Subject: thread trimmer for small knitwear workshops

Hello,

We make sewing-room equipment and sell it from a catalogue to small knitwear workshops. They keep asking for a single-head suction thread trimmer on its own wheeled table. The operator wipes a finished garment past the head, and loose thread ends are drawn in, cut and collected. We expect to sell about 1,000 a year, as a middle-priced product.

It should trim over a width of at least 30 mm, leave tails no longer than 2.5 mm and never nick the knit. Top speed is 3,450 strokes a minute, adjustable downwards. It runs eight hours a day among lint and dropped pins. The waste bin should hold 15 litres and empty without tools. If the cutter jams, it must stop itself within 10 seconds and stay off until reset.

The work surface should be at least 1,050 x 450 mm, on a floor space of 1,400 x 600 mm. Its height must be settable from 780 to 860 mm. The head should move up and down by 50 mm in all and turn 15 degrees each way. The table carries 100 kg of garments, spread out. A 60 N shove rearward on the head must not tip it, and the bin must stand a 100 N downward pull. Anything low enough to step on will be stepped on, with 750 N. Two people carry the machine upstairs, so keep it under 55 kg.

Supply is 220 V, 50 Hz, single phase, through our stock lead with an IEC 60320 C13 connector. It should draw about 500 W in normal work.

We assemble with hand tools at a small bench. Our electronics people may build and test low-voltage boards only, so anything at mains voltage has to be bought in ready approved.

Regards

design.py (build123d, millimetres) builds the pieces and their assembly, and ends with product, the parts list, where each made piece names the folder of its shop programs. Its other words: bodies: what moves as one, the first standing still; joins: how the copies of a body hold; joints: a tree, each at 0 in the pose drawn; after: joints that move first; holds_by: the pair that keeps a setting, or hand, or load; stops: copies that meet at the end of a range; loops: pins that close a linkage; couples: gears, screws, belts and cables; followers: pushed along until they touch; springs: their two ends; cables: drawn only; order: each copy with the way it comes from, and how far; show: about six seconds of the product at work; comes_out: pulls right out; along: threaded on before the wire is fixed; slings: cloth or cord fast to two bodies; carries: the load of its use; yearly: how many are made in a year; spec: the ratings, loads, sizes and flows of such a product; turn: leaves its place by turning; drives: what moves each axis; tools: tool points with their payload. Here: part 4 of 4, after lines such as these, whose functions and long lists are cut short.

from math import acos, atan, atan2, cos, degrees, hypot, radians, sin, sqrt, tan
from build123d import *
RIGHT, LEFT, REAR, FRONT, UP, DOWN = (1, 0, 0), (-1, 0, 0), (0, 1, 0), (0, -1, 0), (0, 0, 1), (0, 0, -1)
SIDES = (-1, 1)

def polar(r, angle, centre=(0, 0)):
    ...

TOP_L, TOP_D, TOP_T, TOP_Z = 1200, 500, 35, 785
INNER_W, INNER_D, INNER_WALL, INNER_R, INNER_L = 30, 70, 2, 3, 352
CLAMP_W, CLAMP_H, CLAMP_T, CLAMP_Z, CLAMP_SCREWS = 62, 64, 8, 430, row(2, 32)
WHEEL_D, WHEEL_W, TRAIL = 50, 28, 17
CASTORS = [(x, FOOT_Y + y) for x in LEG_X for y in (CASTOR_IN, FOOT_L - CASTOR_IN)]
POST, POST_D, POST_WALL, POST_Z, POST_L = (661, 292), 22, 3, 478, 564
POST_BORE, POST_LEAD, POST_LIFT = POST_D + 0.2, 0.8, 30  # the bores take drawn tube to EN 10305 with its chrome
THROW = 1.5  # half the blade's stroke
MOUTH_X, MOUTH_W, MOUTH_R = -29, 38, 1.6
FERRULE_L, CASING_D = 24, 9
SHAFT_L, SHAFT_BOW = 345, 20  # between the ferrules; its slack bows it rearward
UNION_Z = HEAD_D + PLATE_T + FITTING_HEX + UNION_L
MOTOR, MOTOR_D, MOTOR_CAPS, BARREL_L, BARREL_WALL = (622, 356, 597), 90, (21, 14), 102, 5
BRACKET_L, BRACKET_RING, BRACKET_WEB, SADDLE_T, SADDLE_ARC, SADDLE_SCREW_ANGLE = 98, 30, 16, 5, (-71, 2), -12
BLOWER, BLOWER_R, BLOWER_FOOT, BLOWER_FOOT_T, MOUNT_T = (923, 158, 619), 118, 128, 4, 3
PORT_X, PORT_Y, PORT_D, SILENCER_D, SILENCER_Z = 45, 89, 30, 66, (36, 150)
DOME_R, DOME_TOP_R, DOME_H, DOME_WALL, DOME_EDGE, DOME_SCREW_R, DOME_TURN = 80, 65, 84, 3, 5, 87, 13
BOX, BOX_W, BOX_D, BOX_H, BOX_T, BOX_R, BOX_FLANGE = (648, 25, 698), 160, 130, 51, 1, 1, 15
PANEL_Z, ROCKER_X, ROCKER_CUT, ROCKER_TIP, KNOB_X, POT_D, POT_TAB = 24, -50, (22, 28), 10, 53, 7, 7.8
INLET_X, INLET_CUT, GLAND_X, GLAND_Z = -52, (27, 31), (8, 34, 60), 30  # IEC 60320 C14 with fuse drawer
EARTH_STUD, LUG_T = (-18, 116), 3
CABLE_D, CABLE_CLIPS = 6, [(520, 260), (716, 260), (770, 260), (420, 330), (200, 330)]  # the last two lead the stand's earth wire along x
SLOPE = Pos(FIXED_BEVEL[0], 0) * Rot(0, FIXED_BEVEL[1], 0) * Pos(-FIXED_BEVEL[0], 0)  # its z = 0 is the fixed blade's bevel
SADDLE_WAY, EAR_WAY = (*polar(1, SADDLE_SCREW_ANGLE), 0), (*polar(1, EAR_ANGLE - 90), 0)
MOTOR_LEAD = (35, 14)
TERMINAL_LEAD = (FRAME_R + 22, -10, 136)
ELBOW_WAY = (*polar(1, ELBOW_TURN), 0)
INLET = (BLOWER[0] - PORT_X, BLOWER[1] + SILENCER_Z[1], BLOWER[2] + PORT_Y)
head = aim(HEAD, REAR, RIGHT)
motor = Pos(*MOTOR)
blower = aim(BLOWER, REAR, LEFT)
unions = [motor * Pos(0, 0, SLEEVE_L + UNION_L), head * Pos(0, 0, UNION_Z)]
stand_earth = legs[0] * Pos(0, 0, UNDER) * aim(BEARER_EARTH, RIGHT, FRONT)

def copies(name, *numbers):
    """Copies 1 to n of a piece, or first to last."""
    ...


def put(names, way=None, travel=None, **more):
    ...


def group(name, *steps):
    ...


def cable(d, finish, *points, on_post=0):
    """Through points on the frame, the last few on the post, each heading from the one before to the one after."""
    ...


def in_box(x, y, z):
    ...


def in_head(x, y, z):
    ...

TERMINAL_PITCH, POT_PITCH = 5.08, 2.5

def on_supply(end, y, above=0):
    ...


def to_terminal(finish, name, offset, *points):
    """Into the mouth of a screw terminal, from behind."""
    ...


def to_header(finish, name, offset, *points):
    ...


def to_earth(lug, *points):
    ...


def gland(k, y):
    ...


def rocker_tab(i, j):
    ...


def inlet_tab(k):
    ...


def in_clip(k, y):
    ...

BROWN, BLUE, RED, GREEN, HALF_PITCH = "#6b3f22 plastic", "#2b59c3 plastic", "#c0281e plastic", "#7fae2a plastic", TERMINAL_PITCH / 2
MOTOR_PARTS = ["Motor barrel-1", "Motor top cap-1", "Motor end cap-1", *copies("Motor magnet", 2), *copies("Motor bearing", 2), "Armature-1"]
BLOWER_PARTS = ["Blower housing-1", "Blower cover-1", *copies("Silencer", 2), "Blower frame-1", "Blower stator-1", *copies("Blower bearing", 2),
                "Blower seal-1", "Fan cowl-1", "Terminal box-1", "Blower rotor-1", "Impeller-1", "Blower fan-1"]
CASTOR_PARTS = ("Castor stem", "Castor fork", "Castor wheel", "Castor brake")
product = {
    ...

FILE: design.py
    # Mains, 220 V, 2 A at work and 3.5 A at most: inlet with 5 A slow fuse and two-pole rocker (the stop), then to the blower and the supply.
    # Blower, 220 V 2.7 A at full load: straight from the rocker, 3 x 0.75 mm2.
    # Cutter motor, 48 V 3 A and limited to 3.8 A: supply (4.2 A), board terminal J1, MOSFET, J2, 3 x 0.75 mm2.
    # A jam trips the board after about 6 s; it stays off until the rocker is switched off and on.
    # Control, 12 V 11 mA from a dropper on the board: timer and stall trip, with the potentiometer on its plug.
    # Earth: from the inlet to the stud, and on to both motors and the stand; the post has it through the motor's bare bracket.
    "cables": [
        {"d": CASING_D, "finish": "black rubber", "through": [
            ["motor rotor", (unions[0] * Pos(0, 0, FERRULE_L - 5)).position, UP], ["post", (MOTOR[0], MOTOR[1] + SHAFT_BOW, TOP_Z), UP],
            ["spindle", in_head(0, 0, UNION_Z + FERRULE_L - 5), FRONT]]},
        *[wire for side, finish in zip(SIDES, (BROWN, BLUE)) for wire in (
            cable(2.2, finish, inlet_tab(side), in_box(ROCKER_X + 6 * side, 97, 40), in_box(ROCKER_X + 6 * side, 46, 43), rocker_tab(side, 1)),
            cable(2.2, finish, rocker_tab(side, -1), in_box(ROCKER_X + 6 * side - 4, 38, 26), on_supply(-1, 4 * side, 12), on_supply(-1, 4 * side)),
            cable(2.2, finish, rocker_tab(side, -1), in_box(ROCKER_X + 6 * side + 8, 37, 32), in_box(-25 + 3 * side, 55, 45), in_box(40, 96 + 2 * side, 45), gland(2, -20), gland(2, -9)))],
        to_earth(0, inlet_tab(0), in_box(INLET_X + 8, BOX_D - 30, 36), in_box(EARTH_STUD[0] - 6, 106, 30), in_box(EARTH_STUD[0] + 8, 112, 14)),
        *[wire for side, finish in zip(SIDES, ("black plastic", RED)) for wire in (
            to_terminal(finish, "J1", side * HALF_PITCH, on_supply(1, -6 * side), on_supply(1, -6 * side, 14), in_box(36 + 3 * side, 90, 41), in_box(44 + 3 * side, 112, 32)),
            to_terminal(finish, "J2", -side * HALF_PITCH, gland(1, -9), gland(1, -16), in_box(46 - 2 * side, 113, 26)))],
        *[to_header("black plastic", "RV1", k * POT_PITCH, in_box(KNOB_X + 5 * k, 4, PANEL_Z + 14), in_box(KNOB_X + 6 + 4 * k, 24, PANEL_Z + 14)) for k in (-1, 0, 1)],
        *[to_earth(1, gland(k, -9), in_box(GLAND_X[k] - 6, 112, 24), in_box(EARTH_STUD[0] + 16, 114, 13)) for k in range(3)],
        cable(CABLE_D, "black rubber", gland(1, -9), gland(1, 24), in_clip(1, -15), in_clip(1, 15), (706, 300, 742), (678, 378, 712),
              *[tuple((motor * Pos(*MOTOR_LEAD, z)).position) for z in (70, 30, -3)], on_post=4),
        cable(CABLE_D, "black rubber", gland(2, -9), gland(2, 24), in_clip(2, -15), in_clip(2, 15), (790, 325, 744), (832, 348, 725), (846, 348, 660),
              *[tuple((blower * Pos(*TERMINAL_LEAD) * Pos(0, 0, z)).position) for z in (25, -5)]),
        cable(4, GREEN, gland(0, -9), gland(0, 24), (630, 210, 740), (535, 222, 745), in_clip(0, -10), in_clip(0, 10), (470, 338, 745),
              (430, 341, 746), (410, 341, 746), (210, 341, 746), (190, 341, 746), (110, 338, 741),
              *[tuple((stand_earth * Pos(x, 0, z)).position) for x, z in ((20, 6), (4, 2))]),
    ],
    # The set screws of crank and coupling, and the screws of back plate, carrier, sleeve and saddle, go in with medium threadlocker.
    "order": [
        group("left side", put("Left foot-1"), put("Left leg-1", UP, 20), put(copies("Castor nut", 2), DOWN, 20)),
        group("right side", put("Right foot-1"), put("Right leg-1", UP, 20), put(copies("Castor nut", 3, 4), DOWN, 20)),
        group("rail", put("Low rail-1"), put("Rail plug-1", LEFT, 12), put("Rail plug-2", RIGHT, 12)),
        put("@left side"), put("@rail", RIGHT, 20), put("Rail screw-1", LEFT, 60), put("@right side", RIGHT, 20), put("Rail screw-2", RIGHT, 60),
        put("Rear beam-1", REAR, 30), put(copies("Beam bolt", 4), REAR, 20),
        put(copies("Beam nut", 2), path=[(0, -25, 0), (40, 0, 0)]), put(copies("Beam nut", 3, 4), path=[(0, -25, 0), (-40, 0, 0)]),
        put(["Foot cap-1", "Foot cap-3"], FRONT, 20), put(["Foot cap-2", "Foot cap-4"], REAR, 20),
        *[put([f"{part}-{k}" for part in CASTOR_PARTS], DOWN, 20) for k in range(1, 5)],
        *[step for k, way in ((1, RIGHT), (2, LEFT)) for step in (
            group(f"inner leg {k}", put(f"Inner leg-{k}"), put(f"Nut plate-{k}", DOWN, CLAMP_H + 10), put(f"Bearer-{k}", UP, 40)),
            put(f"@inner leg {k}", UP, INNER_L), put(f"Leg clamp-{k}", way, 10), put(copies("Leg screw", 2 * k - 1, 2 * k), way, 25))],
        group("top", put("Top core-1"), put("Laminate-1", UP, 10), put("End lipping-1", LEFT, 10), put("End lipping-2", RIGHT, 10),
              put("Long lipping-1", FRONT, 10), put("Long lipping-2", REAR, 10)),
        put("@top", UP, 20), put(copies("Bearer screw", 2), path=[(0, 0, -70), (-60, 0, 0)]), put(copies("Bearer screw", 3, 4), path=[(0, 0, -70), (60, 0, 0)]),
        put(copies("Blower bolt", 4), UP, 65), put(copies("Rubber mount", 4), DOWN, 30),
        group("blower", put(BLOWER_PARTS), put("Inlet adapter-1", REAR, 20), put("O-ring-1", REAR, 45), put("Bleed ring-1", REAR, 50),
              put("Relief valve-1", RIGHT, 15)),
        put("@blower", DOWN, 40), put(copies("Rubber mount", 5, 8), DOWN, 25), put(copies("Blower washer", 4), DOWN, 20), put(copies("Blower nut", 4), DOWN, 20),
        put("Post base-1", UP, 10), put(copies("Base bolt", 4), UP, 60), put(copies("Base washer", 4), DOWN, 15), put(copies("Base nut", 4), DOWN, 15),
        put("Post-1", DOWN, 300), put(copies("Post set screw", 2), REAR, 15), put("Post plug-1", UP, 15), put("Post plug-2", DOWN, 15),
        group("cutter motor", put(MOTOR_PARTS), put("Coupling-1", UP, 15), put("Coupling set screw-1", RIGHT, 10), put("Coupling sleeve-1", UP, 40),
              put(copies("Sleeve screw", 2), UP, 45), put("Motor bracket-1", (*polar(1, sum(SADDLE_ARC) / 2), 0), 20),
              put(copies("Saddle screw", 2), SADDLE_WAY, 15), put(copies("Pinch screw", 3), EAR_WAY, 20)),
        put("@cutter motor", DOWN, BRACKET_L + 10),
        group("spindle", put("Spindle-1"), put("Crank pin-1", FRONT, 10), put("Pin set screw-1", RIGHT, 10), put(["Bearing inner ring-1", "Bearing outer ring-1"], REAR, 40),
              put("Bearing spacer-1", REAR, 35), put(["Bearing inner ring-2", "Bearing outer ring-2"], REAR, 30), put("Circlip-1", LEFT, 12)),
        group("back plate", put("Back plate-1"), put("Suction tube-1", REAR, 12), put("Shaft fitting-1", REAR, 10)),
        group("spring", put("Spring carrier-1"), put("Blade spring-1", REAR, 15), put("Spring arbor-1", UP, 30)),
        group("cassette", put("Fixed blade-1"), put("Moving blade-1", REAR, 10), put("Follower-1", REAR, 10), put("@spring", REAR, 15), put(copies("Spring screw", 2), FRONT, 10)),
        group("nozzle", put("Nozzle-1"), put("Guard-1", FRONT, 10), put(copies("Guard screw", 2), -(head * SLOPE).z_axis.direction, 10)),
        group("head", put("Head housing-1"), put(copies("Plate dowel", 2), REAR, 10), put("@spindle", REAR, 35), put("@back plate", REAR, 25),
              put(copies("Plate screw", 4), REAR, 20), put("Wiper-1", FRONT, 10), put("@cassette", FRONT, 20), put(copies("Blade screw", 2), FRONT, 15),
              put("@nozzle", LEFT, 30), put(copies("Plate screw", 5, 6), REAR, 35), put("Blade cover-1", RIGHT, 20), put(copies("Cover screw", 2), RIGHT, 10),
              put("Oil cup-1", UP, 10), put("Link-1", RIGHT, 10), put("Arm washer-5", RIGHT, 10), put("Spring washer-3", RIGHT, 10), put("Pivot screw-1", RIGHT, 20)),
        put("Arm-1", UP, 70), put("@head", LEFT, 20), put(copies("Arm washer", 3, 4), RIGHT, 10), put(["Arm screw-1", "Link screw-1"], RIGHT, 35),
        put(copies("Arm washer", 2), LEFT, 15), put(copies("Spring washer", 2), LEFT, 15), put(copies("Dome nut", 2), LEFT, 15),
        put(["Union nut-1", "Core end-1"], UP, 20), put(["Union nut-2", "Core end-2"], REAR, 20),  # the two ends of one shaft, fed through the top
        group("dome", put("Dome-1"), put("Hanger-1", UP, 10), put(copies("Dome screw", 4), UP, 20), put(copies("Dome washer", 4), DOWN, 95), put(copies("Lock nut", 4), DOWN, 95)),
        put("@dome", DOWN, 20), put(copies("Hanger screw", 4), DOWN, 36),
        group("lid", put("Lid-1"), put("Elbow-1", UP, 25), put("Lid gasket-1", DOWN, 20), put("Filter cage-1", UP, 130), put("Dome gasket-1", UP, 10), put("Filter bag-1", DOWN, 130)),
        put("@lid", path=[(0, 0, -100), (0, -400, 0)]), *[put(f"Dome screw-{k + 5}", path=[(0, 0, 30), (*polar(60, DOME_TURN + 90 * k), 0), (0, 0, 60)]) for k in range(4)], put(copies("Dome washer", 5, 8), DOWN, 20), put(copies("Lock nut", 5, 8), DOWN, 20),
        put(copies("Hose clip", 2), DOWN, 10), put(copies("Cable clip", 5), DOWN, 10), put(copies("Fixing screw", 5, 9), DOWN, 65), put(copies("Fixing screw", 10, 11), DOWN, 65),
        put("Hose cuff-1", REAR, 25), put(["Hose clamp-1", "Hose clamp-4"], REAR, 25), put("Hose clamp-2", ELBOW_WAY, 25), put("Hose clamp-3", UP, 25),
        put(["Head hose-1", "Blower hose-1"], in_place="threaded"),
        group("bucket", put("Bucket-1"), put(["Latch base-1", "Latch lever-1"], LEFT, 20), put(["Latch base-2", "Latch lever-2"], RIGHT, 20),
              put(copies("Latch rivet", 2), LEFT, 20), put(copies("Latch rivet", 3, 4), RIGHT, 20)),
        put("@bucket", DOWN, 130), put(copies("Latch bail", 2), in_place="opened"),  # the bails come on their levers, and are swung over the hooks
        group("controls", put("Control box-1"), put([*copies("Standoff", 8), "Earth stud-1"], DOWN, 20), put(["Speed board-1", "Power supply-1"], UP, 50), put(copies("Board screw", 8), UP, 50),
              *[put(f"{name}-{k}", UP, 55) for k in (1, 2) for name in ("Earth lugs", "Earth nut")], put(["Rocker case-1", "Rocker-1"], FRONT, 30),
              put(["Potentiometer-1", "Potentiometer shaft-1"], path=[(0, 18, 0), (0, 0, 45)]), put("Potentiometer nut-1", FRONT, 20), put("Knob-1", FRONT, 20),
              put("Mains inlet-1", REAR, 30), put(copies("Gland", 3), REAR, 12), put(copies("Gland nut", 3), path=[(0, -10, 0), (0, 0, 35)]), put("Box lid-1", UP, 15),
              put(copies("Lid screw", 2), REAR, 10)),
        put("@controls", DOWN, 20), put(copies("Fixing screw", 4), DOWN, 25),
        put("Earth lugs-3", RIGHT, 10), put("Earth screw-1", RIGHT, 20), put("Earth nut-3", LEFT, 10),
    ],
    "show": [
        {"move": {"height": POST_LIFT, "post.turn": -12, "link swing": -14, "head tilt": 10}, "seconds": 1.2},
        {"move": {"height": 0, "post.turn": 0, "link swing": 0, "head tilt": 0}, "seconds": 1},
        {"move": {"switch": -2 * ROCKER_TIP}, "seconds": 0.3},
        {"move": {"speed": 120, "blower": 360, "cutter": 360}, "seconds": 1},
        {"move": {"blower": 2880, "cutter": 3600}, "seconds": 2.5, "steady": True},
    ],
    "carries": [{"on": ["Top core-1"], "newtons": 1000}],
    "spec": {
        "size": [TOP_L, CASTORS[1][1] + TRAIL + WHEEL_D / 2, POST_Z + POST_L],
        "grams": 50000,
        "volts": 220, "watts": 500,
        "work": [{"drive": "cutter", "by": "motor", "out": "blade", "travel": 2 * THROW, "newtons": 15, "rated": 330}],
        "loads": [{"on": "Head housing-1", "newtons": 60, "way": REAR}, {"on": "Bucket-1", "newtons": 100, "way": DOWN}],  # a hand on each
        "flows": [{"of": "air", "bar": 0.11, "in": in_head(MOUTH_X + 2.5, 0, 4), "out": (BLOWER[0] + PORT_X, INLET[1] - 5, INLET[2])}],
    },
}
